# Covered single-axis slide, 250 mm stroke

**Who needs it**
- Builders of small assembly, dispensing and inspection machines. They want a ready-made, covered linear slide that takes their own servo. Home-built open axes clog with chips.

**What it must do**
- Stroke 250 mm, mounted level
- Payload 15 kg, centred on the carriage, centre of mass up to 50 mm above the tool face
- 500 mm/s, reached at 5 m/s²
- Repeatability ±0.02 mm
- Survive running into either end at full speed, full load and peak motor torque

**What it must fit**
- Motor: 100 W servo, 0.32 N m rated, 0.95 N m peak, 3,000 rpm. 40 mm flange, 30 mm pilot, four M4 on a 46 mm circle, shaft 8 × 25 mm
- Machine bed: land 65 mm wide, two rows of five M4 holes, rows 55 mm apart, pitch 80 mm. Two 3 mm pins on one row, midway between the first two and the last two bolts
- Tool plates: four M5 on 60 × 52 mm, two 5 mm dowels 52 mm apart on the centre line

**Limits**
- At most 520 mm long without the motor, 75 mm wide, 70 mm high
- At most 3 kg without the motor

**Surroundings and service**
- Dry chips and dust, 5 to 40 °C. No coolant, no IP rating asked
- Greased at one point from outside, no more often than every 400 hours
- The customer fits the motor. He must be able to see the shaft connection while it runs, with fingers kept out

**Business**
- 1,500 a year
- Works cost at most €400
- Made by our linear-motion machining shop. No single tool above €15,000. Two fitters assemble by hand

# The design

## What the servo has to move

The payload (15 kg), the carriage (0.5 kg) and the spinning parts referred to the travel (about 6 kg) come to 21.5 kg. At 5 m/s² that needs 108 N, plus seal drag.

The guide sees 152 N of weight. The payload's 75 N of inertia, 82 mm above the screw, adds a pitching moment of 6.2 N m.

The hardest case is a crash. 21.5 kg at 0.5 m/s holds 2.7 J, and the motor keeps pushing.

## Choosing drive, guide and cover

| Choice | Options | Verdict |
|---|---|---|
| Drive | Belt, or rack and pinion, at 50 mm a turn | 2π × 0.32 / 0.05 = 40 N: needs a reducer. A rack also puts motor and cables on the carriage |
| | **Ball screw, 10 mm lead** | 500 mm/s at 3,000 rpm, no reducer |
| Guide | One bought size 15 rail under the nut | Its 24 mm height lifts the tool face to about 76 mm, over the limit |
| | Two bought miniature rails | Fit, but add rails and ready-made carriages to the cost |
| | **Own races in the extrusions** | Four small ground bars |
| Cover | Bellows | Packed folds use up nearly all the spare length, and pleats hold chips |
| | **Steel strip over a slot** | Adds no length |
| Motor | Beside the body | A 40 mm flange beside a 65 mm foot exceeds 75 mm |
| | **In line** | Bracket adds 49 mm |

The cost aim settles the guide, and also the screw: rolled, class C7, because repeatability is asked for and lead accuracy is not.

## The screw line

- **Thrust:** 2π × 0.32 × 0.9 / 0.010 = 181 N rated, 537 N at peak. The 108 N takes 0.19 N m of the rated 0.32.
- **Whirling:** with a 9.8 mm root over 386 mm, even simply supported ends give π²/L² × d/4 × √(E/ρ) = 830 rad/s, or 7,900 rpm.
- **Fixed end:** a matched angular contact pair, 8 × 22 × 7, in the bearing block. The rings stand 0.7 mm proud of their seat, so the retainer presses on them alone.
- **Floating end:** a 696 bearing slides in the end cap. From 20 to 40 °C the aluminium body outgrows the steel screw by 380 × 11.5e-6 × 20 = 0.09 mm.
- **Coupling:** a double disc type rated at 4 N m, against 0.95 N m.

## Races inside soft aluminium

The body is a U-shaped extrusion with a 42 mm channel. Two hardened rails are pressed into its walls and two matching inserts into the slider. An aluminium lip is rolled over each, and the grooves are ground afterwards, so errors of the seats do not reach the balls.

One row of 3.175 mm balls runs on each side, 40 mm apart, in Gothic arches that carry load both ways. Each circuit holds 53 balls, about 19 of them loaded clear of the crowned groove ends. Weight puts 152 / 38 = 4.0 N on a ball, and pitching adds 15.4 N at the end of the row. Split over two diagonals that is 19.4 × 0.71 = 14 N, under the estimated preload of 17 N at the nominal fit. A ball 1 micron small leaves 17 × 0.5^1.5 = 6 N, so contacts can open: finer gauges or more preload are needed.

## Passing the carriage under a closed strip

The slider's 30 mm neck runs in a 32 mm slot between the side covers. The strip is 39 mm wide and held down by magnets. Two guides lift it 7 mm over the slider's bridge, and felts in the carriage cap wipe it and press it down again. Bent to a 42 mm radius, 0.15 mm strip sees 190,000 × 0.15 / 84 = 340 MPa, against a yield of 965 MPa for full-hard 301. Each pass bends it both ways, so fatigue at the laser-cut edges has yet to be worked out.

The wave uses up about 2 mm of strip. The far end therefore has slots and is clamped last.

## Running into the end

A urethane ring at each end, about 650 N/mm, meets the nut's flange or the presser plate. Squeezed 3.8 mm, it stores ½ × 650 × 3.8² = 4.7 J: the 2.7 J plus 537 N × 3.8 mm. The cap is 5.5 mm from the strip clamp at first touch, so 1.7 mm is left. The ring's 2,470 N acts above all four M4 screws of an end block. Tilting the block about its lower edge, it loads each upper screw with 2,470 × 27.5 × 22 / (2 × (22² + 5²)) = 1,470 N, or 167 MPa on 8.8 mm².

The carriage stops at (2,470 − 537) / 21.5 = 90 m/s². The payload then pitches the guide with 15 × 90 × 0.082 = 111 N m, 18 times the running case, so contacts open. Race dents and the lips' hold must be calculated, then tested. The spinning parts raise the screw's thrust to 537 + 6 × 90 = 1,080 N; the ratings of nut and bearings are to be checked against it.

## Pieces and processes at 1,500 a year

The tooling limit allows extrusion dies and small moulds, but no die casting. Flat metal, acrylic and rubber pieces are laser cut and need no dies or moulds.

| Pieces | Material | Process | What it asks of the shape |
|---|---|---|---|
| Body, slider, side covers | 6063-T6 | Extruded, machined, anodised | One section along the travel |
| Bearing block, end cap, motor bracket | 6061-T6 | Milled, anodised | Both end blocks share one nose |
| Rails, raceway inserts | 100Cr6 | Milled, hardened, ground | One section for both |
| Cover strip | 301 | Laser cut | Flat when free |
| Strip clamps, seal plates | 304 | Laser cut | Flat |
| Bearing retainer | 42CrMo4 | Laser cut, blackened | Flat |
| Presser plate | 5052-H32 | Laser cut, holes drilled | Flat |
| Window; end seals | Acrylic; NBR | Laser cut | Flat |
| Turnaround caps and spacers, carriage cap | Acetal | Moulded | Draft, cored walls |
| Strip guides | PA6 | Moulded | Draft, hollow saddle |
| Return sleeves; bumpers | Acetal; TPU | Cut from tube | Plain rings |
| Lubricating rings, strip wipers | Felt | Stamped | Flat |
| Retaining wires | Spring steel | Bent | One plane |
| Bearing spacer; lock pad, grease plug | 11SMnPb30; brass | Turned | Round |

Bought: screw with nut, bearings, coupling, lock nut, balls, magnets, nipple and fasteners.

## One nipple, no cables

A nipple in a notch of the cap feeds a ring groove round the nut. A 0.8 mm jet meters the screw's share, and the rest runs through a gallery to all four ball turns. The slide carries no cable: the servo's leads go straight to an outside drive. Spare M3 holes in the notches can take a sensor flag.

## Assembly and service

1. Press in the races, roll the lips, grind the grooves.
2. Build the carriage on the bench: turnarounds, wires, seals, balls, then screw and nut.
3. Slide it into the body. Fit the bearing block and lock nut, then the floating bearing and end cap.
4. Fit covers, strip, carriage cap and the far clamp.
5. Fit coupling, bracket and window. The motor's clamp screw is tightened through the window's opening.

## Check against the brief

| Target | Verdict |
|---|---|
| 250 mm stroke | Met, with 4 mm more at each end |
| 500 mm/s, 5 m/s² | Speed met at 3,000 rpm; acceleration to be tested with seal drag |
| 15 kg payload | Preload holds at the nominal fit only, so ball gauges or preload must change; bearing and guide life to be tested |
| ±0.02 mm | To be tested |
| End crash | 1.7 mm in hand by estimate; race dents, lips, nut and bearings to be calculated, then the crash tested |
| Motor, bed and tool interfaces | Motor met: 30 mm pilot, M4 on 46 mm, 3.5 mm free beyond the shaft. Tool met: M5 on 60 × 52 mm, dowels 52 mm apart. Bed bolts match, but the two round pin holes, 240 mm apart, have no position tolerance: one needs a slot |
| 520 × 75 × 70 mm | Met: 465 × 66 × 60 mm |
| 3 kg | Estimated 2.5 kg; to be weighed |
| Chips and dust, 5 to 40 °C | To be tested |
| One grease point, 400 hours | One point met; interval to be tested |
| Visible, guarded coupling | Met: a 40 mm acrylic pane is screwed over the 29 mm opening |
| €400 | Not costed: piece prices, tools against €15,000 each, and two fitters' hours for 1,500 a year are still to be added up. Served by the rolled screw, own races, extrusions and laser-cut plates |

Trade-offs, with what stays open:

- Rolled-in rails cannot be replaced, so worn rails mean a new body.
- Only 1.05 mm of aluminium stands between bed bolt holes and rail seats, and 1.3 mm outside the nut's grease groove. Their strength under lip rolling, crash and grease gun needs a sum before release.
- Preload depends on picking balls from gauges 2 microns apart, which is still too coarse. Drag is recorded on every slide.
- The strip guides wear, and the strip starts only 0.5 mm above the bridge. A wear test must set when the guides are changed.

design.py (build123d, millimetres) builds the pieces and their assembly, and ends with product, the parts list, where each made piece names the folder of its shop programs. Its other words: bodies: what moves as one, the first standing still; joins: how the copies of a body hold; joints: a tree, each at 0 in the pose drawn; stops: copies that meet at the end of a range; couples: gears, screws, belts and cables; order: each copy with the way it comes from, and how far; show: about six seconds of the product at work; stands: false if it is held, hung or bolted down; mounted: what a wall, door or bench holds; bends: pressed aside as the other moves; carries: the load of its use; yearly: how many are made in a year; spec: the ratings, loads, sizes and flows of such a product; tools: tool points with their payload; unit: two parts of one bought reducer or screw; tolerances: datums, sizes and fits that matter, by piece. Part 1 of 2:

FILE: design.py
"""Covered ball screw slide, size 65, stroke 250, with an in-line bracket for a 100 W servo. The travel runs along y."""
import math
from functools import cache

from build123d import *


# Threads, holes and edges
PITCH = {2.5: 0.45, 3: 0.5, 4: 0.7, 5: 0.8}
CLEARANCE = {2.5: 2.9, 3: 3.4, 4: 4.5}
COUNTERBORE = {3: 6, 4: 7.5}
COUNTERSINK_D, COUNTERSUNK_HEAD = 6.3, 5.5  # ISO 7046 M3
DRILL_POINT, REAM_ROOM, JIG_REAM_ROOM = 118, 0.6, 0.1
EDGE, LEAD_IN, HOLE_EDGE, SMALL_EDGE, CORNER = 0.4, 0.4, 0.3, 0.15, 0.8

# Body
BODY_L, BODY_W, BODY_H = 394, 64, 28
FOOT_W, FOOT_H = 65, 7
MOUNT_X, MOUNT_FIRST, MOUNT_PITCH, MOUNT_COUNT = 27.5, 22, 80, 5
MOUNT_HOLES = [(s * MOUNT_X, MOUNT_FIRST + k * MOUNT_PITCH) for s in (-1, 1) for k in range(MOUNT_COUNT)]
CHANNEL_W, FLOOR_Z = 42, 5
RIB_T, RIB_FOOT, RIB_Z, RIB_PLAY, RIB_RUN_OUT = 1.6, 22.5, 31, 0.1, 5  # a rib backs each side cover against a hand
RELIEF_W, RELIEF_H = 38, 0.6  # the body stands on two pads
BASE_PINS = [(MOUNT_X, MOUNT_FIRST + k * MOUNT_PITCH) for k in (0.5, 3.5)]
BASE_PIN_D, BASE_PIN_DEPTH = 3, 5
END_SCREWS = [(s * MOUNT_X, z) for s in (-1, 1) for z in (5.5, 22.5)]
END_SCREW_THREAD, END_SCREW_GRIP = 10, 5
DOWELS = [(s * 28, 14) for s in (-1, 1)]
DOWEL_HOLE, DOWEL_SLOT = DOWELS
DOWEL_D, DOWEL_L, DOWEL_IN, DOWEL_SEAT = 3, 10, 6, 5
DOWEL_SLOT_L, DOWEL_SLOT_W = 4, DOWEL_D + 0.02  # one dowel locates an end block, and the other clocks it in a slot

# Side covers
COVER_L, COVER_W, COVER_Z = BODY_L - 0.4, 45, 50
COVER_LINE_Z, COVER_LINE = 45, 0.4
COVER_SCREW_Y, COVER_SCREW_Z = 5, 34
COVER_HOLES = [(s * (BODY_L / 2 - COVER_SCREW_Y), COVER_SCREW_Z) for s in (-1, 1)]
COVER_T, COVER_FLANGE, COVER_GAP, SLOT_W = 2, 2.7, 0.2, 32
MAGNET_X, MAGNET_W, MAGNET_H = 18.2, 2, 1.5
MAGNET_GROOVE_W, MAGNET_FLOOR = MAGNET_W + 0.3, COVER_Z - MAGNET_H - 0.2

# Cover strip and its clamps
CARRIAGE_Y = 127
STRIP_W, STRIP_GAP = 39, 0.5
STRIP_T = 0.15  # full hard, and so magnetic
STRIP_FROM, STRIP_TO = STRIP_GAP - CARRIAGE_Y, BODY_L - STRIP_GAP - CARRIAGE_Y
CLAMP_L, CLAMP_W, CLAMP_T, CLAMP_X, CLAMP_CORNER = 38, 7, 1, 13, 0.5
CLAMP_Y = STRIP_GAP + CLAMP_W / 2
STRIP_SLOT_L = 5  # slots under the far clamp let the strip's end find its place once the cap has formed the wave
LIFT, CREST_Y, RAMP_R, RAMP_ANGLE = 7, 18, 42, 23  # the strip's wave under the cap
RAMP_SIN, RAMP_COS = math.sin(math.radians(RAMP_ANGLE)), math.cos(math.radians(RAMP_ANGLE))
RAMP_FLAT = (LIFT - 2 * RAMP_R * (1 - RAMP_COS)) / RAMP_SIN
FOOT_Y = CREST_Y + 2 * RAMP_R * RAMP_SIN + RAMP_FLAT * RAMP_COS

# End blocks
AXIS_Z = 28
BLOCK_T, BLOCK_W, BLOCK_H = 10, 51, 54
END_CAP_T = 12
BLOCK_LIFT = 0.5  # both end blocks stay clear of the machine's bed, so that the body's pads alone bear on it
NOSE_L, NOSE_LOW, NOSE_SHOULDER, NOSE_CORNER, NOSE_FILLET = 14, 14, 41, 6, 4.5  # carries covers, clamp and bumper
NOSE_TOP_W, SHORT_THREAD = SLOT_W - 0.4, 5.7
# Urethane of 95 Shore A, 650 N/mm. Pressed into its seat, its bore is still 15.4 and passes over the floating bearing
BUMPER_D, BUMPER_BORE, BUMPER_SEAT, BUMPER_IN, BUMPER_OUT = 23, 16, 22.6, 3, 11.5
BUMPER_L, BUMPER_Y = BUMPER_IN + BUMPER_OUT, NOSE_L + BUMPER_OUT
RIB_END = NOSE_L + 1 + RIB_RUN_OUT

# Screw and its bearings
SCREW_D, LEAD, DRIVE_D = 12, 10, 6
TRACK_R, TRACK_PCD, TRACK_START, TRACK_TURNS = 1.25, 12.3, 16, 36
FIXED_BORE, FIXED_D, FIXED_W, FIXED_RING = 8, 22, 7, 12.5  # angular contact bearing 708
FLOAT_BORE, FLOAT_D, FLOAT_W, FLOAT_RING = 6, 15, 5, 8.9  # deep groove bearing 696
FIXED_Y, FLOAT_Y = -6, 385
SHOULDER_Y, SHOULDER_D, SHOULDER_RELIEF = FIXED_Y + 2 * FIXED_W, 17, 1
FLOAT_SEAT_DEPTH, FLOAT_JOURNAL = 16, 8
CLIP_GROOVE, CLIP_D, CLIP_T, CLIP_MOUTH = 5, 11, 0.7, 4.1  # DIN 6799
FIXED_PROUD = 0.7  # a matched pair is up to 0.5 narrow and its seat up to 0.1 deep, and the retainer still bears on the rings alone
PILOT_D, PILOT_L, RECESS_Y = 42, 2, FIXED_Y + FIXED_PROUD
RECESS_DEPTH, SPIGOT_D = BLOCK_T + RECESS_Y, PILOT_D - 0.03
RETAINER_D, RETAINER_T, RETAINER_PCD, RETAINER_THREAD = 37, 3, 29, 7.7
SPACER_D, SPACER_BORE, SPACER_L = 12, FIXED_BORE + 0.1, 6
LOCK_NUT_D, LOCK_NUT_FLATS, LOCK_NUT_L, LOCK_PITCH = 16, 14, 6.5, 1
LOCK_NUT_Y = FIXED_Y - SPACER_L
LOCK_THREAD = (LOCK_NUT_Y - LOCK_NUT_L - 1, LOCK_NUT_Y + 2)
PAD_D, PAD_L = 2.4, 1

# Motor bracket and window
BRACKET_L, BRACKET_H = 49, 2 * (BLOCK_H - AXIS_Z)
BRACKET_BORE, MOTOR_WALL = 38, 5
MOTOR_PILOT, MOTOR_PCD, MOTOR_THREAD, MOTOR_SHAFT_D = 30, 46, 8, 8  # 40 mm servo flange
BRACKET_SCREWS = [(sx * 21, sz * 12) for sx in (-1, 1) for sz in (-1, 1)]
BRACKET_GRIP, BRACKET_THREAD = 19.5, 6.5
OPENING, OPENING_R, OPENING_Y = 29, 3.5, -25.5
OPENING_FLOOR = round((BRACKET_BORE**2 - OPENING**2) ** 0.5 / 2 - 0.5, 1)
WINDOW, WINDOW_T, WINDOW_R, WINDOW_PITCH, WINDOW_THREAD = 40, 2, 3.5, 33, 4.8

# Coupling
COUPLING_D, COUPLING_L, COUPLING_Y, COUPLING_TURN = 29, 32, -36, 30
HUB_L, COLLAR_L, SLIT, PINCH_X, PINCH_SEAT = 10.5, 7.5, 0.8, 9, 4
DISC_GAP, DISC_T, DISC_PCD, DISC_BORE, DISC_BOLT_D = 2, 0.6, 22, 14, 6
PINCH_Y = (COUPLING_L - COLLAR_L) / 2
DRIVE_END_Y = COUPLING_Y + COUPLING_L / 2 - HUB_L

# Slider
TABLE_Z, BOSS_X, BOSS_PITCH, BOSS_W, BOSS_L = 60, 26, 30, 10, 13
BOSSES = [(s * BOSS_X, k * BOSS_PITCH) for s in (-1, 1) for k in (-1, 0, 1)]
TABLE_THREAD, TABLE_PIN_D = 5, 5
SLIDER_L = 2 * BOSS_PITCH + BOSS_L
SLIDER_END = SLIDER_L / 2
WING_X, WING_Z = BOSS_X + BOSS_W / 2, 51
BRIDGE_Z, BRIDGE_L, BRIDGE_R = 56.5, 44, 3.5
BRIDGE_CREST_L, BRIDGE_STEP = 28, 1  # the bridge's ends step down, so that the strip clears them until its guides have worn by 1
NECK_W, SHOE_W, SHOE_LOW, SHOE_HIGH = 30, 38, 5.6, 16.5
FLAG_Y, FLAG_Z, FLAG_THREAD = 7, 53.7, 5

# Ball nut and its greasing
NUT_D, NUT_L, NUT_FLANGE_H, NUT_FLANGE_T, NUT_THREAD, FLANGE_CORNER = 24, 34, 25, 6, 7, 3
NUT_BORE, NUT_POCKET = SCREW_D + 0.1, NUT_L + 1
NUT_SCREWS = [(sx * 12, sz * 9) for sx in (-1, 1) for sz in (-1, 1)]
SCREW_WAY_D, PRESSER_T = 14, NUT_FLANGE_T  # flange and presser plate meet their bumpers equally far from the carriage's middle
OIL_RECESS_D, OIL_RECESS, OIL_RING_T, OIL_RING_MOUTH = 18, 3.5, 2, 10
OIL_RING_D, OIL_RING_BORE = OIL_RECESS_D + 0.4, SCREW_D - 0.4  # free sizes: the recess and the presser plate squeeze the rings onto the screw
GREASE_D, GREASE_DEPTH, NIPPLE_L, NIPPLE_HEAD = 2.5, 30, 4, 1.5
# One nipple feeds a ring groove round the nut. A jet in the nut meters the screw's share; the rest goes down to a gallery,
# along it to both turnaround caps, and through their channels into all four ball turns
GREASE_RING_D, GREASE_RING_W, GREASE_RING_LOW, JET_D = 27.4, 5, 0.7, 0.8
GALLERY_D, GALLERY_Z = 3.5, 12.4
DUCT_W, DUCT_DEPTH, DUCT_Z = 1.2, 1.5, 2.6
PLUG_D, PLUG_L = 3, 1.2
PLUG_FIT_D = PLUG_D + 0.05

# Ball guide
BALL_D, BALL_X, BALL_Z, BALL_COUNT = 3.175, 20, 11, 53
# Gothic arches with 45 degree contact. Each flank stands 1 micron inside the ball, which preloads it with about 17 N;
# balls picked from gauges 2 microns apart make up for what the ground grooves stray
ARCH_R, BALL_PRELOAD = 0.52 * BALL_D, 0.001
ARCH_SHIFT = (ARCH_R - BALL_D / 2 + BALL_PRELOAD) / 2**0.5
CROWN, CROWN_L, RUN_IN, RUN_IN_L = 0.02, 5, 0.25, 0.8  # a groove's ends flare: the run-in gathers a ball from the turn, and the crown loads it gently
RAIL_L, INSERT_L = BODY_L - 1, SLIDER_L - 0.2
RACE_GAP, RACE_BACK, RACE_H, RACE_PRESS = 0.4, 4.2, 6, 0.05
RACE_SEAT_H, SEAT_MOUTH = RACE_H - RACE_PRESS, CHANNEL_W / 2 - BALL_X
BEVEL_X, BEVEL_ANGLE, NOTCH_Z = 1.6, 30, 4
BEVEL_SLOPE = math.tan(math.radians(BEVEL_ANGLE))
TURN_R, TRACK_D, SLEEVE_D, SLEEVE_BORE = 4.5, 3.5, 5, 5.1
TURN_X, RETURN_X = BALL_X - TURN_R, BALL_X - 2 * TURN_R
TURN_CAP_W, TURN_CAP_H, TURN_CAP_T, TURN_CAP_CORNER = 2 * BALL_X - 0.4, 8.4, 7.5, 1
TURN_SCREW_X, TURN_THREAD, TURN_COLLAR_D, TURN_CORE_X, TURN_CORE_DEPTH = 5, 7, 5.2, 8.9, 3.3
SCOOP_D, SCOOP_Y = 2.8, 3
PEGS = [(s * 7.2, -2.6) for s in (-1, 1)]
PEG_D, PEG_PRESS, PEG_L, PEG_SEAT = 2, 0.04, 2.5, 3
TURN_SPACER_R, TRUNNION_D, TRUNNION_L = 3.8, 2.4, 5.2
WIRE_D, WIRE_X, WIRE_BEND, WIRE_LEG = 0.6, 1.95, 1, 4
WIRE_SLOT_W, WIRE_SLOT_X, WIRE_GROOVE_W, WIRE_GROOVE_DEPTH = 1.5, 2.65, 0.9, 0.4
WIRE_HALF = SLIDER_END + TURN_CAP_T - WIRE_GROOVE_DEPTH + WIRE_D / 2
SEAL_T, SEAL_FITTED, SEAL_LIP, SEAL_PLATE_T = 1.5, 1.25, 0.2, 1  # the seal is drawn free, and so into its plate and the rails
DRAFT = 1

# Strip guides
GUIDE_Z, GUIDE_T, GUIDE_RIB, GUIDE_X, GUIDE_SCREW_Y, GUIDE_THREAD = 46, 1.8, 1.6, 7, 33.5, 4.9
GUIDE_START, GUIDE_END, GUIDE_FLOOR = BRIDGE_L / 2 + 0.5, 48, GUIDE_Z + GUIDE_T
SADDLE_L, SADDLE_SKIN, SADDLE_EDGE = 8, 2, 0.6  # the strip bears on the saddle's middle with about 5 N
GUIDE_SCREWS = [(sx * GUIDE_X, sy * GUIDE_SCREW_Y) for sx in (-1, 1) for sy in (-1, 1)]
DISC_MAGNET_D, DISC_MAGNET_T, DISC_MAGNET_Y, MAGNET_CUP_D = 6, 2, 43.5, 8.4

# Carriage cap
CAP_L, CAP_W, CAP_END_W, CAP_KNEE, CAP_CORNER, CAP_KNEE_R, CAP_CROWN_R = 110, 66, 55, 38, 3, 6, 15
CAP_LOW, CAP_TOP, CAP_END_Z, CAP_DRAFT, CAP_EDGE = 51.3, 59.5, 56, 2, 0.7
CAP_LIP_Z, CAP_NOTCH_L, CAP_NOTCH_Z, CAP_PLAY, CAP_WELL_D = 50.8, 20, 57, 0.25, 5.4
CAP_SCREWS = [(s * BOSS_X, k * BOSS_PITCH / 2) for s in (-1, 1) for k in (-1, 1)]
CAP_WALL, CAP_ROOT, CAP_LIP_R, CAP_SEAT_Z, CAP_POST_D = 1.5, 0.5, 0.4, 57.6, 8

# A felt behind each of the cap's lips wipes the strip and presses it onto the covers with about 6 N
WIPER_T, WIPER_H, WIPER_CORNER, WIPER_GRIP = 3, 5.6, 0.5, 0.1  # free sizes: its pocket squeezes it by an eighth of its height
WIPER_Y, WIPER_SEAT_Z, WIPER_RIB, WIPER_RIB_Z = CAP_L / 2 - CAP_WALL, 55, 1, 51.8

# Travel between the bumpers: the stroke, and 4 of overtravel at each end. A crash at full speed, load and thrust squeezes a bumper by 3.8;
# at either end the cap is 5.5 from the strip clamp, and the strip guide 6 from the end block, when the bumper is first touched
STROKE = 250
TRAVEL_BACK = BUMPER_Y + NUT_FLANGE_T + SLIDER_END - CARRIAGE_Y
TRAVEL_ON = BODY_L - BUMPER_Y - PRESSER_T - SLIDER_END - CARRIAGE_Y
HOME = (TRAVEL_BACK + TRAVEL_ON - STROKE) / 2

# What a 100 W servo gives: 0.32 N m rated and three times that at its peak, up to 3000 rpm
PEAK_TORQUE, SCREW_RPM, SCREW_EFFICIENCY = 0.95, 3000, 0.9
PEAK_THRUST = round(2 * math.pi * PEAK_TORQUE * SCREW_EFFICIENCY * 1000 / LEAD)


def across(y):
    """The plane across the travel at y. Its x and y are the slide's x and z, and it faces the motor."""
    return Plane.XZ.offset(-y)


def facing(point, way):
    """A place whose z points along way: the mouth of a hole, or the seat of a screw."""
    return Plane(origin=point, z_dir=way).location


def mirrored(half):
    """A whole outline of (x, y, corner radius) from its right half."""
    return [*half, *((-x, y, r) for x, y, r in reversed(half))]


def outline(corners):
    with BuildSketch() as sketch:
        Polygon(*[c[:2] for c in corners], align=None)
        for x, y, r in corners:
            if r:
                fillet(sketch.vertices().sort_by_distance((x, y, 0))[0], r)
    face = sketch.face()
    return face if face.normal_at().Z > 0 else -face


def point_length(d):
    return d / 2 / math.tan(math.radians(DRILL_POINT / 2))


def drill_depth(size, thread):
    return thread + 2 * PITCH[size]


def turned(profile):
    """A solid about z from (radius, z) corners."""
    with BuildPart() as solid:
        with BuildSketch(Plane.XZ):
            Polygon(*profile, align=None)
        revolve(axis=Axis.Z)
    return solid.part


@cache
def tapped(size, thread):
    """A blind tapped hole below z = 0, with its core hole and drill point."""
    core, deep = (size - PITCH[size]) / 2, drill_depth(size, thread)
    return turned([(0, 0), (size / 2, 0), (size / 2, -thread), (core, -thread), (core, -deep), (0, -deep - point_length(2 * core))])


@cache
def reamed(d, depth, room=REAM_ROOM):
    """A blind pin hole below z = 0, with its lead-in and pilot hole."""
    pilot, deep = d / 2 - 0.1, depth + room
    return turned([(0, 0), (d / 2 + HOLE_EDGE, 0), (d / 2, -HOLE_EDGE), (d / 2, -depth), (pilot, -depth), (pilot, -deep), (0, -deep - point_length(2 * pilot))])


@cache
def seat(d, depth):
    """A flat-bottomed bore below z = 0, with a lead-in."""
    return turned([(0, 0), (d / 2 + LEAD_IN, 0), (d / 2, -LEAD_IN), (d / 2, -depth), (0, -depth)])


def on_circle(pcd):
    return [(sx * pcd / 8**0.5, sz * pcd / 8**0.5) for sx in (-1, 1) for sz in (-1, 1)]


def on_square(pitch):
    return [(sx * pitch / 2, sy * pitch / 2) for sx in (-1, 1) for sy in (-1, 1)]


def race_seats(way, rolled):
    """The seats for both rails (way 1) or inserts (way -1). A roller sinks a notch over each, and so closes its lip on the bar's bevel."""
    half, notch = RACE_SEAT_H / 2, SEAT_MOUTH + (BEVEL_X - SEAT_MOUTH) * (BEVEL_SLOPE / 2) ** 0.5
    lip = [(BEVEL_X, half), (0, half - BEVEL_X * BEVEL_SLOPE)] if rolled else [(0, half)]
    shapes = [[(0, -half), (RACE_BACK, -half), (RACE_BACK, half), *lip]]
    if rolled:
        shapes.append([(0, NOTCH_Z - notch), (notch, NOTCH_Z), (0, NOTCH_Z + notch)])
    return [outline([(s * (BALL_X + way * x), BALL_Z + z, 0) for x, z in shape]) for shape in shapes for s in (-1, 1)]


def body_section(base=0):
    wall, side, foot, rib = CHANNEL_W / 2, BODY_W / 2, FOOT_W / 2, COVER_W / 2 - COVER_T - RIB_PLAY
    return mirrored([(RELIEF_W / 2, RELIEF_H, 0), (RELIEF_W / 2, base, 0), (foot, base, 0), (foot, FOOT_H, 0), (side, FOOT_H + foot - side, 0),
                     (side, BODY_H, CORNER), (rib, BODY_H, 0), (rib, RIB_Z, 0.4), (rib - RIB_T, RIB_Z, 0.4), (rib - RIB_T, RIB_FOOT + wall - rib + RIB_T, 1),
                     (wall, RIB_FOOT, 0), (wall, FLOOR_Z, 0.5)])


def make_body(rolled=True):
    with BuildPart() as body:
        with BuildSketch(across(0)):
            add(outline(body_section()))
            add(race_seats(1, rolled), mode=Mode.SUBTRACT)
        extrude(amount=-BODY_L)
        with BuildSketch(Plane.XY.offset(RIB_FOOT)):  # the ribs stop short of the end blocks
            with Locations((0, 0), (0, BODY_L)):
                RectangleRounded(CHANNEL_W, 2 * RIB_END, RIB_RUN_OUT)
        extrude(amount=RIB_Z - RIB_FOOT, mode=Mode.SUBTRACT)
        with Locations(*[(x, y, BODY_H) for x, y in MOUNT_HOLES]):
            Hole(CLEARANCE[4] / 2)
        with Locations(*[facing((x, y, 0), (0, 0, -1)) for x, y in BASE_PINS]):
            add(reamed(BASE_PIN_D, BASE_PIN_DEPTH), mode=Mode.SUBTRACT)
        for y, way in ((0, -1), (BODY_L, 1)):
            with Locations(*[facing((x, y, z), (0, way, 0)) for x, z in END_SCREWS]):
                add(tapped(4, END_SCREW_THREAD), mode=Mode.SUBTRACT)
            with Locations(*[facing((x, y, z), (0, way, 0)) for x, z in DOWELS]):
                add(reamed(DOWEL_D, DOWEL_IN, JIG_REAM_ROOM), mode=Mode.SUBTRACT)
    return body.part


def flank_profile(length, radius):
    """A groove's flank as (radius, place along it), with the crown and run-in at both ends."""
    end = [(radius + RUN_IN, length / 2), (radius + CROWN, length / 2 - RUN_IN_L), (radius, length / 2 - CROWN_L)]
    return [*((r, -y) for r, y in end), *reversed(end)]


def race(length):
    """A hardened bar about its ball line, with the groove toward -x."""
    half = RACE_H / 2
    flank = [(RACE_GAP, half - (BEVEL_X - RACE_GAP) * BEVEL_SLOPE), (BEVEL_X, half), (RACE_BACK - LEAD_IN, half), (RACE_BACK, half - LEAD_IN)]
    with BuildPart() as bar:
        with BuildSketch(across(0)):
            Polygon(*[(x, -z) for x, z in flank], *reversed(flank), align=None)
            Rectangle(2 * WIRE_SLOT_X, WIRE_SLOT_W, mode=Mode.SUBTRACT)
        extrude(amount=length / 2, both=True)
        for s in (-1, 1):  # each flank of the arch is turned about a line of its own
            centre = (-ARCH_SHIFT, 0, s * ARCH_SHIFT)
            with BuildSketch(Plane.XY.shift_origin((-ARCH_SHIFT, 0, 0)).offset(s * ARCH_SHIFT)):
                Polygon((0, -length / 2), *flank_profile(length, ARCH_R), (0, length / 2), align=None)
            revolve(axis=Axis(centre, (0, s, 0)), revolution_arc=90, mode=Mode.SUBTRACT)
    return bar.part


def make_rail():
    return race(RAIL_L)


def make_raceway_insert():
    return race(INSERT_L)


def cover_section():
    out, inner, lip, under = COVER_W / 2, COVER_W / 2 - COVER_T, SLOT_W / 2, COVER_Z - COVER_FLANGE
    near, far, foot = MAGNET_X - MAGNET_GROOVE_W / 2, MAGNET_X + MAGNET_GROOVE_W / 2, BODY_H + COVER_GAP
    return [(inner, foot, 0.4), (out, foot, 0.4), (out, COVER_LINE_Z - COVER_LINE, 0), (out - COVER_LINE, COVER_LINE_Z, 0), (out, COVER_LINE_Z + COVER_LINE, 0),
            (out, COVER_Z, CORNER), (far, COVER_Z, 0), (far, MAGNET_FLOOR, 0), (near, MAGNET_FLOOR, 0), (near, COVER_Z, 0), (lip, COVER_Z, 0), (lip, under, 0.5), (inner, under, 1)]


def make_side_cover():
    with BuildPart() as cover:
        with BuildSketch(across(0)):
            add(outline(cover_section()))
        extrude(amount=COVER_L / 2, both=True)
        with Locations(*[facing((COVER_W / 2, y, z), (1, 0, 0)) for y, z in COVER_HOLES]):
            CounterSinkHole(CLEARANCE[3] / 2, COUNTERSINK_D / 2, COVER_T, 90)
    return cover.part


def make_magnet_strip():
    with BuildPart() as strip:
        Box(MAGNET_W, COVER_L, MAGNET_H, align=(Align.CENTER, Align.CENTER, Align.MIN))
    return strip.part


def ramp(way, above=0):
    """The arcs, in y and z, on which the strip comes down from its crest; above: a parallel line so much higher."""
    crest, foot = (way * CREST_Y, COVER_Z + LIFT + above), (way * FOOT_Y, COVER_Z + above)
    upper = (way * (CREST_Y + (RAMP_R + above) * RAMP_SIN), COVER_Z + LIFT - RAMP_R + (RAMP_R + above) * RAMP_COS)
    lower = (way * (FOOT_Y - (RAMP_R - above) * RAMP_SIN), COVER_Z + RAMP_R - (RAMP_R - above) * RAMP_COS)
    return [Edge.make_tangent_arc(crest, (way, 0), upper), Edge.make_line(upper, lower), Edge.make_tangent_arc(foot, (-way, 0), lower)]


def make_cover_strip():
    """The strip stands still, and its wave travels with the carriage."""
    with BuildPart() as strip:
        with BuildSketch(Plane.YZ):
            with BuildLine():
                for above in (0, STRIP_T):
                    add(ramp(-1, above) + ramp(1, above))
                    Line((-CREST_Y, COVER_Z + LIFT + above), (CREST_Y, COVER_Z + LIFT + above))
                for start, end in ((-FOOT_Y, STRIP_FROM), (FOOT_Y, STRIP_TO)):
                    Polyline((start, COVER_Z), (end, COVER_Z), (end, COVER_Z + STRIP_T), (start, COVER_Z + STRIP_T))
            make_face()
        extrude(amount=STRIP_W / 2, both=True)
        with BuildSketch(Plane.XY.offset(COVER_Z)):
            with Locations(*[(s * CLAMP_X, STRIP_FROM + CLAMP_W / 2) for s in (-1, 1)]):
                Circle(CLEARANCE[3] / 2)
            with Locations(*[(s * CLAMP_X, STRIP_TO - CLAMP_W / 2) for s in (-1, 1)]):
                SlotOverall(STRIP_SLOT_L, CLEARANCE[3], rotation=90)
        extrude(amount=STRIP_T, mode=Mode.SUBTRACT)
    return strip.part


def make_strip_clamp():
    with BuildPart() as clamp:
        with BuildSketch():
            RectangleRounded(CLAMP_L, CLAMP_W, CLAMP_CORNER)
            with Locations((-CLAMP_X, 0), (CLAMP_X, 0)):
                Circle(CLEARANCE[3] / 2, mode=Mode.SUBTRACT)
        extrude(amount=CLAMP_T)
    return clamp.part


def block_section(width, height):
    return mirrored([(FOOT_W / 2, BLOCK_LIFT, CORNER), (FOOT_W / 2, BODY_H, CORNER), (width / 2, BODY_H, 0), (width / 2, height, CORNER)])


def nose_section():
    side, top = COVER_W / 2 - COVER_T, NOSE_TOP_W / 2
    return mirrored([(side - NOSE_CORNER, NOSE_LOW, 1), (side, NOSE_LOW + NOSE_CORNER, 1), (side, NOSE_SHOULDER, 0),
                     (top, NOSE_SHOULDER, NOSE_FILLET), (top, COVER_Z, 0.5)])


def end_block(thickness, width, height):
    """What both end blocks share. The plate lies behind y = 0, and the nose reaches into the body."""
    with BuildPart() as block:
        with BuildSketch(across(0)):
            add(outline(block_section(width, height)))
        extrude(amount=thickness)
        chamfer(block.edges().group_by(Axis.Y)[0], EDGE)
        if height > COVER_Z:
            chamfer(block.edges().group_by(Axis.Y)[-1], EDGE)
        with BuildSketch(across(0)):
            add(outline(nose_section()))
        extrude(amount=-NOSE_L)
        with Locations(*[facing((x, -thickness, z), (0, -1, 0)) for x, z in END_SCREWS]):
            CounterBoreHole(CLEARANCE[4] / 2, COUNTERBORE[4] / 2, thickness - END_SCREW_GRIP)
        with Locations(facing((DOWEL_HOLE[0], 0, DOWEL_HOLE[1]), (0, 1, 0))):
            add(reamed(DOWEL_D, DOWEL_SEAT), mode=Mode.SUBTRACT)
        for edge, depth, taper in ((0, DOWEL_SEAT, 0), (HOLE_EDGE, HOLE_EDGE, 45)):  # the slot and its lead-in
            with BuildSketch(across(0)):
                with Locations(DOWEL_SLOT):
                    SlotOverall(DOWEL_SLOT_L + 2 * edge, DOWEL_SLOT_W + 2 * edge)
            extrude(amount=depth, taper=taper, mode=Mode.SUBTRACT)
        with Locations(facing((0, NOSE_L, AXIS_Z), (0, 1, 0))):
            add(seat(BUMPER_SEAT, BUMPER_IN), mode=Mode.SUBTRACT)
        with Locations(*[(s * CLAMP_X, CLAMP_Y, COVER_Z) for s in (-1, 1)]):
            add(tapped(3, SHORT_THREAD), mode=Mode.SUBTRACT)
        with Locations(*[facing((s * (COVER_W / 2 - COVER_T), COVER_SCREW_Y, COVER_SCREW_Z), (s, 0, 0)) for s in (-1, 1)]):
            add(tapped(3, SHORT_THREAD), mode=Mode.SUBTRACT)
    return block.part


def make_bearing_block():
    with BuildPart() as block:
        add(end_block(BLOCK_T, BLOCK_W, BLOCK_H))
        with Locations(facing((0, -BLOCK_T, AXIS_Z), (0, -1, 0))):
            add(seat(PILOT_D, RECESS_DEPTH), mode=Mode.SUBTRACT)
        with Locations(facing((0, SHOULDER_Y, AXIS_Z), (0, -1, 0))):  # the shoulder touches the outer ring only, and the wall behind it backs the bumper
            CounterBoreHole(SCREW_WAY_D / 2, SHOULDER_D / 2, SHOULDER_RELIEF)
        with Locations(facing((0, RECESS_Y, AXIS_Z), (0, -1, 0))):  # H7 seat for two 708 bearings, which stand proud of it
            add(seat(FIXED_D, SHOULDER_Y - RECESS_Y), mode=Mode.SUBTRACT)
        with Locations(*[facing((x, RECESS_Y, AXIS_Z + z), (0, -1, 0)) for x, z in on_circle(RETAINER_PCD)]):
            add(tapped(3, RETAINER_THREAD), mode=Mode.SUBTRACT)
        with Locations(*[facing((x, -BLOCK_T, AXIS_Z + z), (0, -1, 0)) for x, z in BRACKET_SCREWS]):
            add(tapped(3, BRACKET_THREAD), mode=Mode.SUBTRACT)
    return block.part


def make_end_cap():
    with BuildPart() as cap:
        add(end_block(END_CAP_T, COVER_W, COVER_Z))
        with Locations(facing((0, NOSE_L - BUMPER_IN, AXIS_Z), (0, 1, 0))):  # H7 seat in which the 696 bearing floats
            add(seat(FLOAT_D, FLOAT_SEAT_DEPTH - BUMPER_IN), mode=Mode.SUBTRACT)
    return cap.part


def make_motor_bracket():
    """About the screw's axis; y = 0 is the face that lies on the bearing block."""
    with BuildPart() as bracket:
        with BuildSketch(across(0)):
            RectangleRounded(BLOCK_W, BRACKET_H, CORNER)
        extrude(amount=BRACKET_L)
        chamfer(bracket.edges().group_by(Axis.Y)[0] + bracket.edges().group_by(Axis.Y)[-1], EDGE)
        with BuildSketch(across(0)):
            Circle(SPIGOT_D / 2)
        extrude(amount=-PILOT_L)
        chamfer(bracket.edges().group_by(Axis.Y)[-1], EDGE)
        with Locations(facing((0, PILOT_L, 0), (0, 1, 0))):
            Cylinder(BRACKET_BORE / 2, PILOT_L + BRACKET_L - MOTOR_WALL, align=(Align.CENTER, Align.CENTER, Align.MAX), mode=Mode.SUBTRACT)
        with Locations(facing((0, -BRACKET_L, 0), (0, -1, 0))):  # 30 H7 pilot of a 40 mm servo flange
            add(seat(MOTOR_PILOT, MOTOR_WALL), mode=Mode.SUBTRACT)
        with Locations(*[facing((x, -BRACKET_L, z), (0, -1, 0)) for x, z in on_circle(MOTOR_PCD)]):
            add(tapped(4, MOTOR_THREAD), mode=Mode.SUBTRACT)
        with Locations(*[facing((x, -BRACKET_L, z), (0, -1, 0)) for x, z in BRACKET_SCREWS]):
            CounterBoreHole(CLEARANCE[3] / 2, COUNTERBORE[3] / 2, BRACKET_L - BRACKET_GRIP)
        with BuildSketch(Plane.XY.offset(OPENING_FLOOR)):
            with Locations((0, OPENING_Y)):
                RectangleRounded(OPENING, OPENING, OPENING_R)
        extrude(amount=BRACKET_H, mode=Mode.SUBTRACT)
        with Locations(*[(x, OPENING_Y + y, BRACKET_H / 2) for x, y in on_square(WINDOW_PITCH)]):
            add(tapped(2.5, WINDOW_THREAD), mode=Mode.SUBTRACT)
    return bracket.part


def make_window():
    with BuildPart() as window:
        with BuildSketch():
            RectangleRounded(WINDOW, WINDOW, WINDOW_R)
            with Locations(*on_square(WINDOW_PITCH)):
                Circle(CLEARANCE[2.5] / 2, mode=Mode.SUBTRACT)
        extrude(amount=WINDOW_T)
    return window.part


def make_bearing_retainer():
    with BuildPart() as retainer:
        with BuildSketch():
            Circle(RETAINER_D / 2)
            Circle(SHOULDER_D / 2, mode=Mode.SUBTRACT)
            with Locations(*on_circle(RETAINER_PCD)):
                Circle(CLEARANCE[3] / 2, mode=Mode.SUBTRACT)
        extrude(amount=RETAINER_T)
    return retainer.part


def ring(outer, inner, length):
    with BuildPart() as tube:
        with BuildSketch():
            Circle(outer / 2)
            Circle(inner / 2, mode=Mode.SUBTRACT)
        extrude(amount=length)
    return tube.part


def rod(d, length, edge):
    with BuildPart() as pin:
        with BuildSketch():
            Circle(d / 2)
        extrude(amount=length)
        chamfer(pin.edges().filter_by(GeomType.CIRCLE), edge)
    return pin.part


def make_bearing_spacer():
    return ring(SPACER_D, SPACER_BORE, SPACER_L)


def make_bumper():
    return ring(BUMPER_D, BUMPER_BORE, BUMPER_L)


def make_return_sleeve():
    return ring(SLEEVE_D, TRACK_D, INSERT_L)


def make_lock_pad():
    return rod(PAD_D, PAD_L, SMALL_EDGE)


def make_grease_plug():
    return rod(PLUG_FIT_D, PLUG_L, SMALL_EDGE)


def slider_section(top=TABLE_Z):
    shoe, neck, channel = SHOE_W / 2, NECK_W / 2, BOSS_X - BOSS_W / 2
    return mirrored([(shoe, SHOE_LOW, 0.5), (shoe, SHOE_HIGH, 1), (neck, SHOE_HIGH + 2, 2), (neck, WING_Z, 0.5),
                     (WING_X, WING_Z, 0.5), (WING_X, top, 0), (channel, top, 0), (channel, BRIDGE_Z, 0)])


def make_slider(rolled=True):
    with BuildPart() as slider:
        with BuildSketch(across(0)):
            add(outline(slider_section()))
            add(race_seats(-1, rolled), mode=Mode.SUBTRACT)
        extrude(amount=SLIDER_END, both=True)
        with BuildSketch(Plane.XY.offset(BRIDGE_Z)):  # gaps between the bosses
            with Locations((0, -BOSS_PITCH / 2), (0, BOSS_PITCH / 2)):
                Rectangle(2 * WING_X, BOSS_PITCH - BOSS_L)
        extrude(amount=TABLE_Z - BRIDGE_Z, mode=Mode.SUBTRACT)
        for floor, left in ((BRIDGE_Z - BRIDGE_STEP, BRIDGE_CREST_L), (GUIDE_Z, BRIDGE_L)):  # the bridge's steps, and beds for the strip guides
            with BuildSketch(Plane.XY.offset(floor)):
                with Locations((0, -SLIDER_END), (0, SLIDER_END)):
                    RectangleRounded(2 * BOSS_X - BOSS_W, SLIDER_L - left, BRIDGE_R)
            extrude(amount=TABLE_Z - floor, mode=Mode.SUBTRACT)
        for x, y in BOSSES:  # M5 at the corners, H7 for ISO 2338 dowels in the middle
            size = TABLE_THREAD if y else TABLE_PIN_D
            with Locations((x, y, TABLE_Z)):
                CounterSinkHole(size / 2, size / 2 + HOLE_EDGE, TABLE_Z - WING_Z, 90)
        with Locations(*[(x, y, BRIDGE_Z) for x, y in CAP_SCREWS]):
            Hole(2.5 / 2, BRIDGE_Z - WING_Z)
        with Locations(*[(x, y, GUIDE_Z) for x, y in GUIDE_SCREWS]):
            add(tapped(2.5, GUIDE_THREAD), mode=Mode.SUBTRACT)
        with Locations(facing((0, -SLIDER_END, AXIS_Z), (0, -1, 0))):  # H7 pilot for the nut's g6 barrel
            add(seat(NUT_D, NUT_POCKET), mode=Mode.SUBTRACT)
            Hole(SCREW_WAY_D / 2)
        with Locations(facing((0, SLIDER_END, AXIS_Z), (0, 1, 0))):
            add(seat(OIL_RECESS_D, OIL_RECESS), mode=Mode.SUBTRACT)
        for s in (-1, 1):
            with Locations(*[facing((x, s * SLIDER_END, AXIS_Z + z), (0, s, 0)) for x, z in NUT_SCREWS]):
                add(tapped(3, NUT_THREAD), mode=Mode.SUBTRACT)
            with Locations(*[facing((x, s * SLIDER_END, BALL_Z), (0, s, 0)) for x in (-TURN_SCREW_X, TURN_SCREW_X)]):
                add(tapped(2.5, TURN_THREAD), mode=Mode.SUBTRACT)
            with Locations(*[facing((x, s * SLIDER_END, BALL_Z + z), (0, s, 0)) for x, z in PEGS]):
                add(reamed(PEG_D, PEG_SEAT), mode=Mode.SUBTRACT)
            with Locations(facing((s * RETURN_X, SLIDER_END, BALL_Z), (0, 1, 0))):
                Hole(SLEEVE_BORE / 2)
            with Locations(*[facing((s * WING_X, y, FLAG_Z), (s, 0, 0)) for y in (-FLAG_Y, FLAG_Y)]):  # for a sensor flag or the nipple
                add(tapped(3, FLAG_THREAD), mode=Mode.SUBTRACT)
        with Locations(facing((-WING_X, -FLAG_Y, FLAG_Z), (-1, 0, 0))):  # grease runs across the bridge and down to the nut
            Cylinder(GREASE_D / 2, GREASE_DEPTH, align=(Align.CENTER, Align.CENTER, Align.MAX), mode=Mode.SUBTRACT)
        with Locations((0, -FLAG_Y, BRIDGE_Z)):
            Hole(PLUG_D / 2, BRIDGE_Z - AXIS_Z)
        with BuildSketch(across(-FLAG_Y)):  # round the nut, in a groove that lies low enough to open into the gallery
            with Locations((0, AXIS_Z - GREASE_RING_LOW)):
                Circle(GREASE_RING_D / 2)
        extrude(amount=GREASE_RING_W / 2, both=True, mode=Mode.SUBTRACT)
        with Locations(facing((0, SLIDER_END, GALLERY_Z), (0, 1, 0))):  # and along the gallery to both ends
            Hole(GALLERY_D / 2)
    return slider.part


def half_wheel(profile):
    """A sketch of radius and z, turned through half a circle about z toward +y."""
    with BuildPart() as wheel:
        with BuildSketch(Plane.XZ):
            add(profile)
        revolve(axis=Axis.Z, revolution_arc=180)
    return wheel.part


def wire_grooves():
    """The end seal pinches the wires' legs in these; they are deeper under the bends."""
    with BuildPart() as grooves:
        for x, length, depth in ((BALL_X, 2 * (WIRE_LEG - WIRE_X) + 1, WIRE_GROOVE_DEPTH), (BALL_X + WIRE_X - WIRE_D, 2 * WIRE_D, WIRE_GROOVE_DEPTH + WIRE_D / 2)):
            with BuildSketch(across(TURN_CAP_T)):
                with Locations((-x, 0), (x, 0)):
                    Rectangle(length, WIRE_GROOVE_W)
            extrude(amount=depth, taper=5)
    return grooves.part


def make_turnaround_cap():
    """Turns both ball rows round. y = 0 lies on the slider's end, z = 0 in the plane of the balls."""
    pin, pin_top = TRUNNION_D / 2 + 0.05, TRUNNION_L / 2 + 0.6
    with BuildSketch() as track:
        with BuildLine():
            Polyline((TURN_R, TRACK_D / 2), (pin, TRACK_D / 2), (pin, pin_top), (0, pin_top), (0, -pin_top), (pin, -pin_top), (pin, -TRACK_D / 2), (TURN_R, -TRACK_D / 2))
            ThreePointArc((TURN_R, -TRACK_D / 2), (TURN_R + TRACK_D / 2, 0), (TURN_R, TRACK_D / 2))
        make_face()
    with BuildPart() as cap:
        with BuildSketch(across(TURN_CAP_T)):
            RectangleRounded(TURN_CAP_W, TURN_CAP_H, TURN_CAP_CORNER)
        extrude(amount=TURN_CAP_T, taper=DRAFT)
        with BuildSketch(across(TURN_CAP_T)):  # scoops that reach into the rails' grooves
            with Locations((-BALL_X, 0), (BALL_X, 0)):
                Circle(SCOOP_D / 2)
        extrude(amount=TURN_CAP_T - SCOOP_Y, taper=DRAFT)
        with Locations((-TURN_X, 0, 0), (TURN_X, 0, 0)):
            add(half_wheel(track.sketch), mode=Mode.SUBTRACT)
        with BuildSketch(across(0)):  # the slider's end shuts this duct, which leads the gallery's grease over the screws to both turns
            with Locations((0, DUCT_Z)):
                Rectangle(2 * RETURN_X + DUCT_W, DUCT_W)
            with Locations((-RETURN_X, 0), (RETURN_X, 0)):
                Rectangle(DUCT_W, DUCT_Z, align=(Align.CENTER, Align.MIN))
        extrude(amount=-DUCT_DEPTH, taper=DRAFT, mode=Mode.SUBTRACT)
        with BuildSketch(across(0)):  # two tight pegs line the turns up with the grooves and sleeves, and fit one way up only
            with Locations(*PEGS):
                Circle((PEG_D + PEG_PRESS) / 2)
        extrude(amount=PEG_L)
        chamfer(cap.edges().group_by(Axis.Y)[0], HOLE_EDGE)
        with BuildSketch(across(TURN_CAP_T)):  # cored from behind
            RectangleRounded(3.6, TURN_CAP_H - 3.6, 0.8)
        extrude(amount=TURN_CAP_T - 2 * DUCT_DEPTH, taper=DRAFT, mode=Mode.SUBTRACT)
        with BuildSketch(across(TURN_CAP_T)):
            with Locations((-TURN_CORE_X, 0), (TURN_CORE_X, 0)):
                RectangleRounded(2, TURN_CAP_H - 3, 0.8)
        extrude(amount=TURN_CORE_DEPTH, taper=DRAFT, mode=Mode.SUBTRACT)
        with BuildSketch(across(TURN_CAP_T)):  # collars that take the screws' force past the seal, and set its squeeze
            with Locations((-TURN_SCREW_X, 0), (TURN_SCREW_X, 0)):
                Circle(TURN_COLLAR_D / 2)
        extrude(amount=-SEAL_FITTED, taper=DRAFT)
        add(wire_grooves(), mode=Mode.SUBTRACT)
        with Locations(*[facing((s * TURN_SCREW_X, TURN_CAP_T, 0), (0, 1, 0)) for s in (-1, 1)]):
            Hole(CLEARANCE[2.5] / 2)
    return cap.part


def make_turnaround_spacer():
    with BuildSketch() as profile:
        Rectangle(TURN_SPACER_R, TRACK_D - 0.1, align=(Align.MIN, Align.CENTER))
        with Locations((TURN_R, 0)):
            Circle(TRACK_D / 2 - 0.1, mode=Mode.SUBTRACT)
        Rectangle(TRUNNION_D / 2, TRUNNION_L, align=(Align.MIN, Align.CENTER))
    return half_wheel(profile.sketch)


def make_retaining_wire():
    with BuildPart() as wire:
        with BuildLine() as path:
            FilletPolyline((-WIRE_LEG, -WIRE_HALF), (0, -WIRE_HALF), (0, WIRE_HALF), (-WIRE_LEG, WIRE_HALF), radius=WIRE_BEND)
        with BuildSketch(Plane((-WIRE_LEG, -WIRE_HALF, 0), z_dir=(1, 0, 0))):
            Circle(WIRE_D / 2)
        sweep(path=path.line)
    return wire.part


def seal_sheet(thickness, screw_hole, lips):
    with BuildPart() as sheet:
        with BuildSketch():
            RectangleRounded(TURN_CAP_W, TURN_CAP_H, TURN_CAP_CORNER)
            if lips:
                with Locations((-BALL_X, 0), (BALL_X, 0)):
                    Circle(BALL_D / 2 + SEAL_LIP)
                    Rectangle(2 * WIRE_SLOT_X + SEAL_LIP, WIRE_SLOT_W + SEAL_LIP)
            with Locations((-TURN_SCREW_X, 0), (TURN_SCREW_X, 0)):
                Circle(screw_hole / 2, mode=Mode.SUBTRACT)
        extrude(amount=thickness)
    return sheet.part


def make_end_seal():
    return seal_sheet(SEAL_T, TURN_COLLAR_D + 0.2, lips=True)


def make_seal_plate():
    return seal_sheet(SEAL_PLATE_T, CLEARANCE[2.5], lips=False)


def make_lubricating_ring():
    with BuildPart() as oil_ring:
        with BuildSketch():
            Circle(OIL_RING_D / 2)
            Circle(OIL_RING_BORE / 2, mode=Mode.SUBTRACT)
            Rectangle(OIL_RING_MOUTH, OIL_RING_D, align=(Align.CENTER, Align.MAX), mode=Mode.SUBTRACT)
        extrude(amount=OIL_RING_T)
    return oil_ring.part


def flange(bore):
    with BuildSketch() as plate:
        RectangleRounded(NECK_W, NUT_FLANGE_H, FLANGE_CORNER)
        Circle(bore / 2, mode=Mode.SUBTRACT)
        with Locations(*NUT_SCREWS):
            Circle(CLEARANCE[3] / 2, mode=Mode.SUBTRACT)
    return plate.sketch


def make_presser_plate():
    with BuildPart() as plate:
        extrude(flange(SCREW_WAY_D), amount=PRESSER_T)
    return plate.part


def under_strip(gap=0):
    """The room under the strip's far ramp, up to a gap below it."""
    with BuildPart() as room:
        with BuildSketch(Plane.YZ):
            with BuildLine():
                add(ramp(1, -gap))
                Polyline((CREST_Y, COVER_Z + LIFT - gap), (CREST_Y, GUIDE_Z), (FOOT_Y, GUIDE_Z), (FOOT_Y, COVER_Z - gap))
            make_face()
        extrude(amount=NECK_W, both=True)
    return room.part


def make_strip_guide():
    """An arched saddle of the guide's whole width lifts the strip over the bridge. Three ribs lead up to it, and two magnets in the tip draw the strip down again."""
    length, middle, saddle = GUIDE_END - GUIDE_START, (GUIDE_START + GUIDE_END) / 2, GUIDE_START + SADDLE_L / 2
    with BuildPart() as hollow:
        with BuildSketch(Plane.XY.offset(GUIDE_Z)):
            with Locations((0, saddle)):
                RectangleRounded(NECK_W - 2 * GUIDE_T, SADDLE_L - 2 * GUIDE_T, 0.8)
        extrude(amount=COVER_Z + LIFT - GUIDE_Z, taper=DRAFT)
        add(under_strip(SADDLE_SKIN), mode=Mode.INTERSECT)
    with BuildPart() as guide:
        with BuildSketch(Plane.XY.offset(GUIDE_Z)):
            with Locations((0, saddle)):
                RectangleRounded(NECK_W, SADDLE_L, 1)
        extrude(amount=COVER_Z + LIFT - GUIDE_Z, taper=DRAFT)
        with BuildSketch(Plane.XY.offset(GUIDE_FLOOR)):
            with Locations(*[(k * (NECK_W / 2 - GUIDE_T), saddle) for k in (-1, 0, 1)]):
                Rectangle(GUIDE_RIB, GUIDE_END - saddle - GUIDE_RIB / 2, align=(Align.CENTER, Align.MIN))
        extrude(amount=COVER_Z + LIFT - GUIDE_FLOOR, taper=DRAFT)
        add(under_strip(), mode=Mode.INTERSECT)
        fillet(guide.edges().filter_by(Axis.X).sort_by(Axis.Z)[-1], SADDLE_EDGE)
        with BuildSketch(Plane.XY.offset(GUIDE_Z)):
            with Locations((0, middle)):
                RectangleRounded(NECK_W, length, 1)
        extrude(amount=GUIDE_T, taper=DRAFT)
        add(hollow.part, mode=Mode.SUBTRACT)
        with BuildSketch(Plane.XY.offset(GUIDE_FLOOR)):
            with Locations((-GUIDE_X, DISC_MAGNET_Y), (GUIDE_X, DISC_MAGNET_Y)):
                Circle(MAGNET_CUP_D / 2)
        extrude(amount=DISC_MAGNET_T, taper=DRAFT)
        with Locations(*[(s * GUIDE_X, DISC_MAGNET_Y, GUIDE_FLOOR) for s in (-1, 1)]):
            Cylinder(DISC_MAGNET_D / 2 + 0.08, DISC_MAGNET_T, align=(Align.CENTER, Align.CENTER, Align.MIN), mode=Mode.SUBTRACT)
        with Locations(*[(s * GUIDE_X, GUIDE_SCREW_Y, GUIDE_FLOOR) for s in (-1, 1)]):
            Hole(CLEARANCE[2.5] / 2)
    return guide.part


@cache
def cap_body(wall=0):
    """The cap's outside, or with a wall the room in it: tapered in plan, and sloping down at both ends."""
    plan = outline(mirrored([(CAP_END_W / 2, -CAP_L / 2, CAP_CORNER), (CAP_W / 2, -CAP_KNEE, CAP_KNEE_R), (CAP_W / 2, CAP_KNEE, CAP_KNEE_R), (CAP_END_W / 2, CAP_L / 2, CAP_CORNER)]))
    side = outline(mirrored([(CAP_L / 2 + 1, CAP_LOW - 1, 0), (CAP_L / 2 + 1, CAP_END_Z - wall, 0), (CAP_KNEE + 1, CAP_TOP - wall, CAP_CROWN_R)]))
    with BuildPart() as solid:
        with BuildSketch(Plane.XY.offset(CAP_LOW)):
            add(plan)
            if wall:
                offset(amount=-wall)
        extrude(amount=CAP_TOP - CAP_LOW + 1, taper=CAP_DRAFT)
        with BuildSketch(Plane.YZ):
            add(side)
        extrude(amount=CAP_W, both=True, mode=Mode.INTERSECT)
        roof = solid.faces().filter_by(lambda face: face.normal_at().Z > 0.5)
        rim = [e for e in roof.edges() if sum(e in face.edges() for face in roof) == 1]
        fillet(rim, CAP_ROOT if wall else CAP_EDGE)
    return solid.part


def cap_notch():
    """The way to the flag holes and the nipple, through both skirts."""
    with BuildPart() as notch:
        with BuildSketch(Plane.YZ):
            Polygon((-CAP_NOTCH_L / 2 - 1, CAP_LOW), (CAP_NOTCH_L / 2 + 1, CAP_LOW), (CAP_NOTCH_L / 2, CAP_NOTCH_Z), (-CAP_NOTCH_L / 2, CAP_NOTCH_Z), align=None)
        extrude(amount=CAP_W, both=True)
    return notch.part


def wiper_pockets():
    with BuildPart() as pockets:
        with BuildSketch(Plane.XY.offset(CAP_LOW)):
            with Locations(*[(0, s * (WIPER_Y - (WIPER_T - WIPER_GRIP) / 2)) for s in (-1, 1)]):
                Rectangle(STRIP_W - WIPER_GRIP, WIPER_T - WIPER_GRIP)
        extrude(amount=WIPER_SEAT_Z - CAP_LOW, taper=CAP_DRAFT)
    return pockets.part


def make_strip_wiper():
    with BuildPart() as wiper:
        with BuildSketch():
            RectangleRounded(STRIP_W, WIPER_H, WIPER_CORNER)
        extrude(amount=WIPER_T)
    return wiper.part


def make_carriage_cap():
    with BuildPart() as cap:
        add(cap_body())
        add(cap_body(CAP_WALL), mode=Mode.SUBTRACT)
        add(cap_notch(), mode=Mode.SUBTRACT)
        with BuildSketch(Plane.XY.offset(WIPER_RIB_Z)):  # ribs round the wipers' pockets, up into the roof
            with Locations(*[(0, s * (WIPER_Y - WIPER_T / 2)) for s in (-1, 1)]):
                Rectangle(STRIP_W + 2 * WIPER_RIB, WIPER_T + 2 * WIPER_RIB)
        extrude(amount=CAP_END_Z - WIPER_RIB_Z, taper=-DRAFT)
        add(wiper_pockets(), mode=Mode.SUBTRACT)
        with BuildSketch(Plane.YZ):  # lips that turn chips away and back the wipers, clear of the strip
            with Locations(*[(s * (CAP_L - CAP_WALL) / 2, 0) for s in (-1, 1)]):
                add(outline(mirrored([(CAP_WALL / 2, CAP_LIP_Z, CAP_LIP_R), (CAP_WALL / 2, CAP_LOW, 0)])))
        extrude(amount=(STRIP_W + 1) / 2, both=True)
        with Locations(*[(x, y, BRIDGE_Z) for x, y in CAP_SCREWS]):
            Cone(CAP_POST_D / 2 - 0.1, CAP_POST_D / 2, CAP_TOP - CAP_WALL - BRIDGE_Z, align=(Align.CENTER, Align.CENTER, Align.MIN))
        with Locations(*[(x, y, CAP_TOP) for x, y in CAP_SCREWS]):
            CounterBoreHole(CLEARANCE[2.5] / 2, CAP_WELL_D / 2, CAP_TOP - CAP_SEAT_Z)
        with BuildSketch(Plane.XY.offset(CAP_NOTCH_Z)):
            with Locations(*BOSSES):
                Rectangle(BOSS_W + 2 * CAP_PLAY, BOSS_L + 2 * CAP_PLAY)
        extrude(amount=TABLE_Z - CAP_NOTCH_Z, mode=Mode.SUBTRACT)
    return cap.part


# Bought parts

def ball_track():
    """One right-handed turn of the screw's groove."""
    with BuildPart() as track:
        with BuildLine() as path:
            Helix(LEAD, LEAD, TRACK_PCD / 2)
        with BuildSketch(Plane.XZ):
            with Locations((TRACK_PCD / 2, 0)):
                Circle(TRACK_R)
        sweep(path=path.line, is_frenet=True)
    return track.part

def make_ball_screw():
    """Along z, which is the slide's y. Rolled 12 x 10, with machined ends."""
    clip = FLOAT_Y + FLOAT_W
    steps = [(DRIVE_D, LOCK_THREAD[0]), (FIXED_BORE, SHOULDER_Y), (SCREW_D, FLOAT_Y - 1), (FLOAT_RING - 0.4, FLOAT_Y), (FLOAT_BORE, clip),
             (CLIP_GROOVE, clip + CLIP_T + 0.05), (FLOAT_BORE, FLOAT_Y + FLOAT_JOURNAL)]
    with BuildPart() as screw:
        start = DRIVE_END_Y
        for d, end in steps:
            with BuildSketch(Plane.XY.offset(start)):
                Circle(d / 2)
            extrude(amount=end - start)
            start = end
        ends = screw.edges().filter_by(GeomType.CIRCLE).group_by(Axis.Z)
        chamfer(ends[0] + ends[-1], LEAD_IN)
        with Locations(*[(0, 0, TRACK_START + k * LEAD) for k in range(TRACK_TURNS)]):
            add(ball_track(), mode=Mode.SUBTRACT)
    return screw.part


def make_ball_nut():
    """z = 0 is the flange's seat, and the barrel points to -z."""
    with BuildPart() as nut:
        extrude(flange(NUT_BORE), amount=NUT_FLANGE_T)
        with Locations((0, 0, -NUT_L)):
            add(ring(NUT_D - 0.02, NUT_BORE, NUT_L))
        chamfer(nut.edges().group_by(Axis.Z)[0].sort_by(SortBy.LENGTH)[-1], 0.5)
        with Locations(facing((0, NUT_D / 2, FLAG_Y - SLIDER_END), (0, 1, 0))):
            Hole(JET_D / 2, NUT_D / 2)
    return nut.part


def outer_ring(d, inner_ring_d, width):
    with BuildPart() as bearing:
        add(ring(d, inner_ring_d + 0.5, width))
        chamfer(bearing.edges().filter_by(GeomType.CIRCLE).group_by(SortBy.RADIUS)[-1], 0.3)
    return bearing.part


def make_lock_nut():
    with BuildPart() as nut:
        with BuildSketch():
            Circle(LOCK_NUT_D / 2)
            Rectangle(LOCK_NUT_FLATS, LOCK_NUT_D, mode=Mode.INTERSECT)
            Circle(FIXED_BORE / 2, mode=Mode.SUBTRACT)
        extrude(amount=LOCK_NUT_L)
        with Locations(facing((0, LOCK_NUT_D / 2, LOCK_NUT_L / 2), (0, 1, 0))):
            Hole(3 / 2, LOCK_NUT_D / 2 - FIXED_BORE / 2 - PAD_L + 0.2)
            Hole(PAD_D / 2 + 0.05, LOCK_NUT_D / 2)
    return nut.part


def make_circlip():
    with BuildPart() as clip:
        with BuildSketch():
            Circle(CLIP_D / 2)
            Circle(CLIP_GROOVE / 2, mode=Mode.SUBTRACT)
            add(outline(mirrored([(CLIP_D / 3, -CLIP_D / 2, 0), (CLIP_MOUTH / 2, -2, 0), (CLIP_MOUTH / 2, 0, 0)])), mode=Mode.SUBTRACT)
        extrude(amount=CLIP_T)
    return clip.part


# The motor's hub, and the screw's hub, which is the same turned end for end and by a quarter
HUB_PLACES = [Location(), Rot(0, -90, 0) * Rot(0, 0, 180)]
PINCH = Pos(-PINCH_X, -PINCH_Y, PINCH_SEAT)


def coupling_hub(bore):
    end, inner = -COUPLING_L / 2, HUB_L - COUPLING_L / 2
    with BuildPart() as hub:
        with BuildSketch(across(end)):
            Circle(COUPLING_D / 2)
        extrude(amount=-HUB_L)
        chamfer(hub.edges().filter_by(GeomType.CIRCLE), 0.3)
        with BuildSketch(across(inner + (DISC_GAP - DISC_T) / 2)):  # disc pack
            Circle(COUPLING_D / 2 - 0.3)
            Circle(DISC_BORE / 2, mode=Mode.SUBTRACT)
        extrude(amount=-DISC_T)
        for y, turn in ((inner, 0), (inner + DISC_GAP / 2, 90)):  # its bolts, to hub and spacer in turn
            with BuildSketch(across(y)):
                with PolarLocations(DISC_PCD / 2, 2, turn):
                    Circle(DISC_BOLT_D / 2)
            extrude(amount=-DISC_GAP / 2)
        with Locations(facing((0, end, 0), (0, -1, 0))):
            Hole(bore / 2)
        with Locations((0, end, 0)):
            Box(COUPLING_D, COLLAR_L, SLIT, align=(Align.MAX, Align.MIN, Align.CENTER), mode=Mode.SUBTRACT)
        with Locations((0, end + COLLAR_L, 0)):
            Box(COUPLING_D, SLIT, COUPLING_D, align=(Align.MAX, Align.MIN, Align.CENTER), mode=Mode.SUBTRACT)
        with Locations(PINCH):
            Cylinder(COUNTERBORE[3] / 2, COUPLING_D, align=(Align.CENTER, Align.CENTER, Align.MIN), mode=Mode.SUBTRACT)
            Hole(CLEARANCE[3] / 2, PINCH_SEAT)
            Hole(3 / 2, COUPLING_D)
    return hub.part


def make_coupling():
    spacer = COUPLING_L - 2 * (HUB_L + DISC_GAP)
    with BuildPart() as coupling:
        with BuildSketch(across(0)):
            Circle(COUPLING_D / 2)
            Circle(DISC_BORE / 2, mode=Mode.SUBTRACT)
        extrude(amount=spacer / 2, both=True)
        for place, bore in zip(HUB_PLACES, (MOTOR_SHAFT_D, DRIVE_D)):
            add(place * coupling_hub(bore))
    return coupling.part


def make_grease_nipple():
    with BuildPart() as nipple:
        with BuildSketch():
            RegularPolygon(2, 6, major_radius=False)
        extrude(amount=NIPPLE_HEAD)
        Cylinder(3 / 2, NIPPLE_L, align=(Align.CENTER, Align.CENTER, Align.MAX))
        with Locations((0, 0, NIPPLE_HEAD)):
            CounterSinkHole(0.6, 1.5, None, 90)
    return nipple.part


def make_ball():
    with BuildPart() as ball:
        Sphere(BALL_D / 2)
    return ball.part


def make_disc_magnet():
    with BuildPart() as magnet:
        Cylinder(DISC_MAGNET_D / 2, DISC_MAGNET_T, align=(Align.CENTER, Align.CENTER, Align.MIN))
    return magnet.part


def shank(size, length):
    return [(size / 2, 0), (size / 2, 0.12 * size - length), (0.38 * size, -length), (0, -length)]


def cross_recess(size, top):
    floor = top - 0.55 * size
    with BuildPart() as recess:
        for plane in (Plane.XZ, Plane.YZ):
            with BuildSketch(plane):
                Polygon((-size / 2, top), (-size / 6, floor), (size / 6, floor), (size / 2, top), align=None)
            extrude(amount=size / 9, both=True)
    return recess.part


@cache
def cap_screw(size, length):
    """ISO 4762"""
    head, key = {3: (5.5, 2.5), 4: (7, 3)}[size]
    with BuildPart() as screw:
        add(turned([(0, size), (head / 2 - size / 10, size), (head / 2, 0.9 * size), (head / 2, 0), *shank(size, length)]))
        with BuildSketch(Plane.XY.offset(size)):
            RegularPolygon(key / 2, 6, major_radius=False)
        extrude(amount=-0.55 * size, mode=Mode.SUBTRACT)
    return screw.part


@cache
def pan_screw(size, length):
    """ISO 7045, cross recessed"""
    head, high = {2.5: (5, 2.1), 3: (5.6, 2.4)}[size]
    with BuildPart() as screw:
        add(turned([(0, high), (head / 2, high), (head / 2, 0), *shank(size, length)]))
        fillet(screw.edges().group_by(Axis.Z)[-1], 0.55 * high)
        add(cross_recess(size, high), mode=Mode.SUBTRACT)
    return screw.part


@cache
def countersunk_screw(size, length):
    """ISO 7046, cross recessed; z = 0 is the top of the head."""
    head, cone = COUNTERSUNK_HEAD / 2, COUNTERSINK_D / 2
    with BuildPart() as screw:
        add(turned([(0, 0), (head, 0), (head, head - cone), (size / 2, size / 2 - cone), *shank(size, length)[1:]]))
        add(cross_recess(size, 0), mode=Mode.SUBTRACT)
    return screw.part
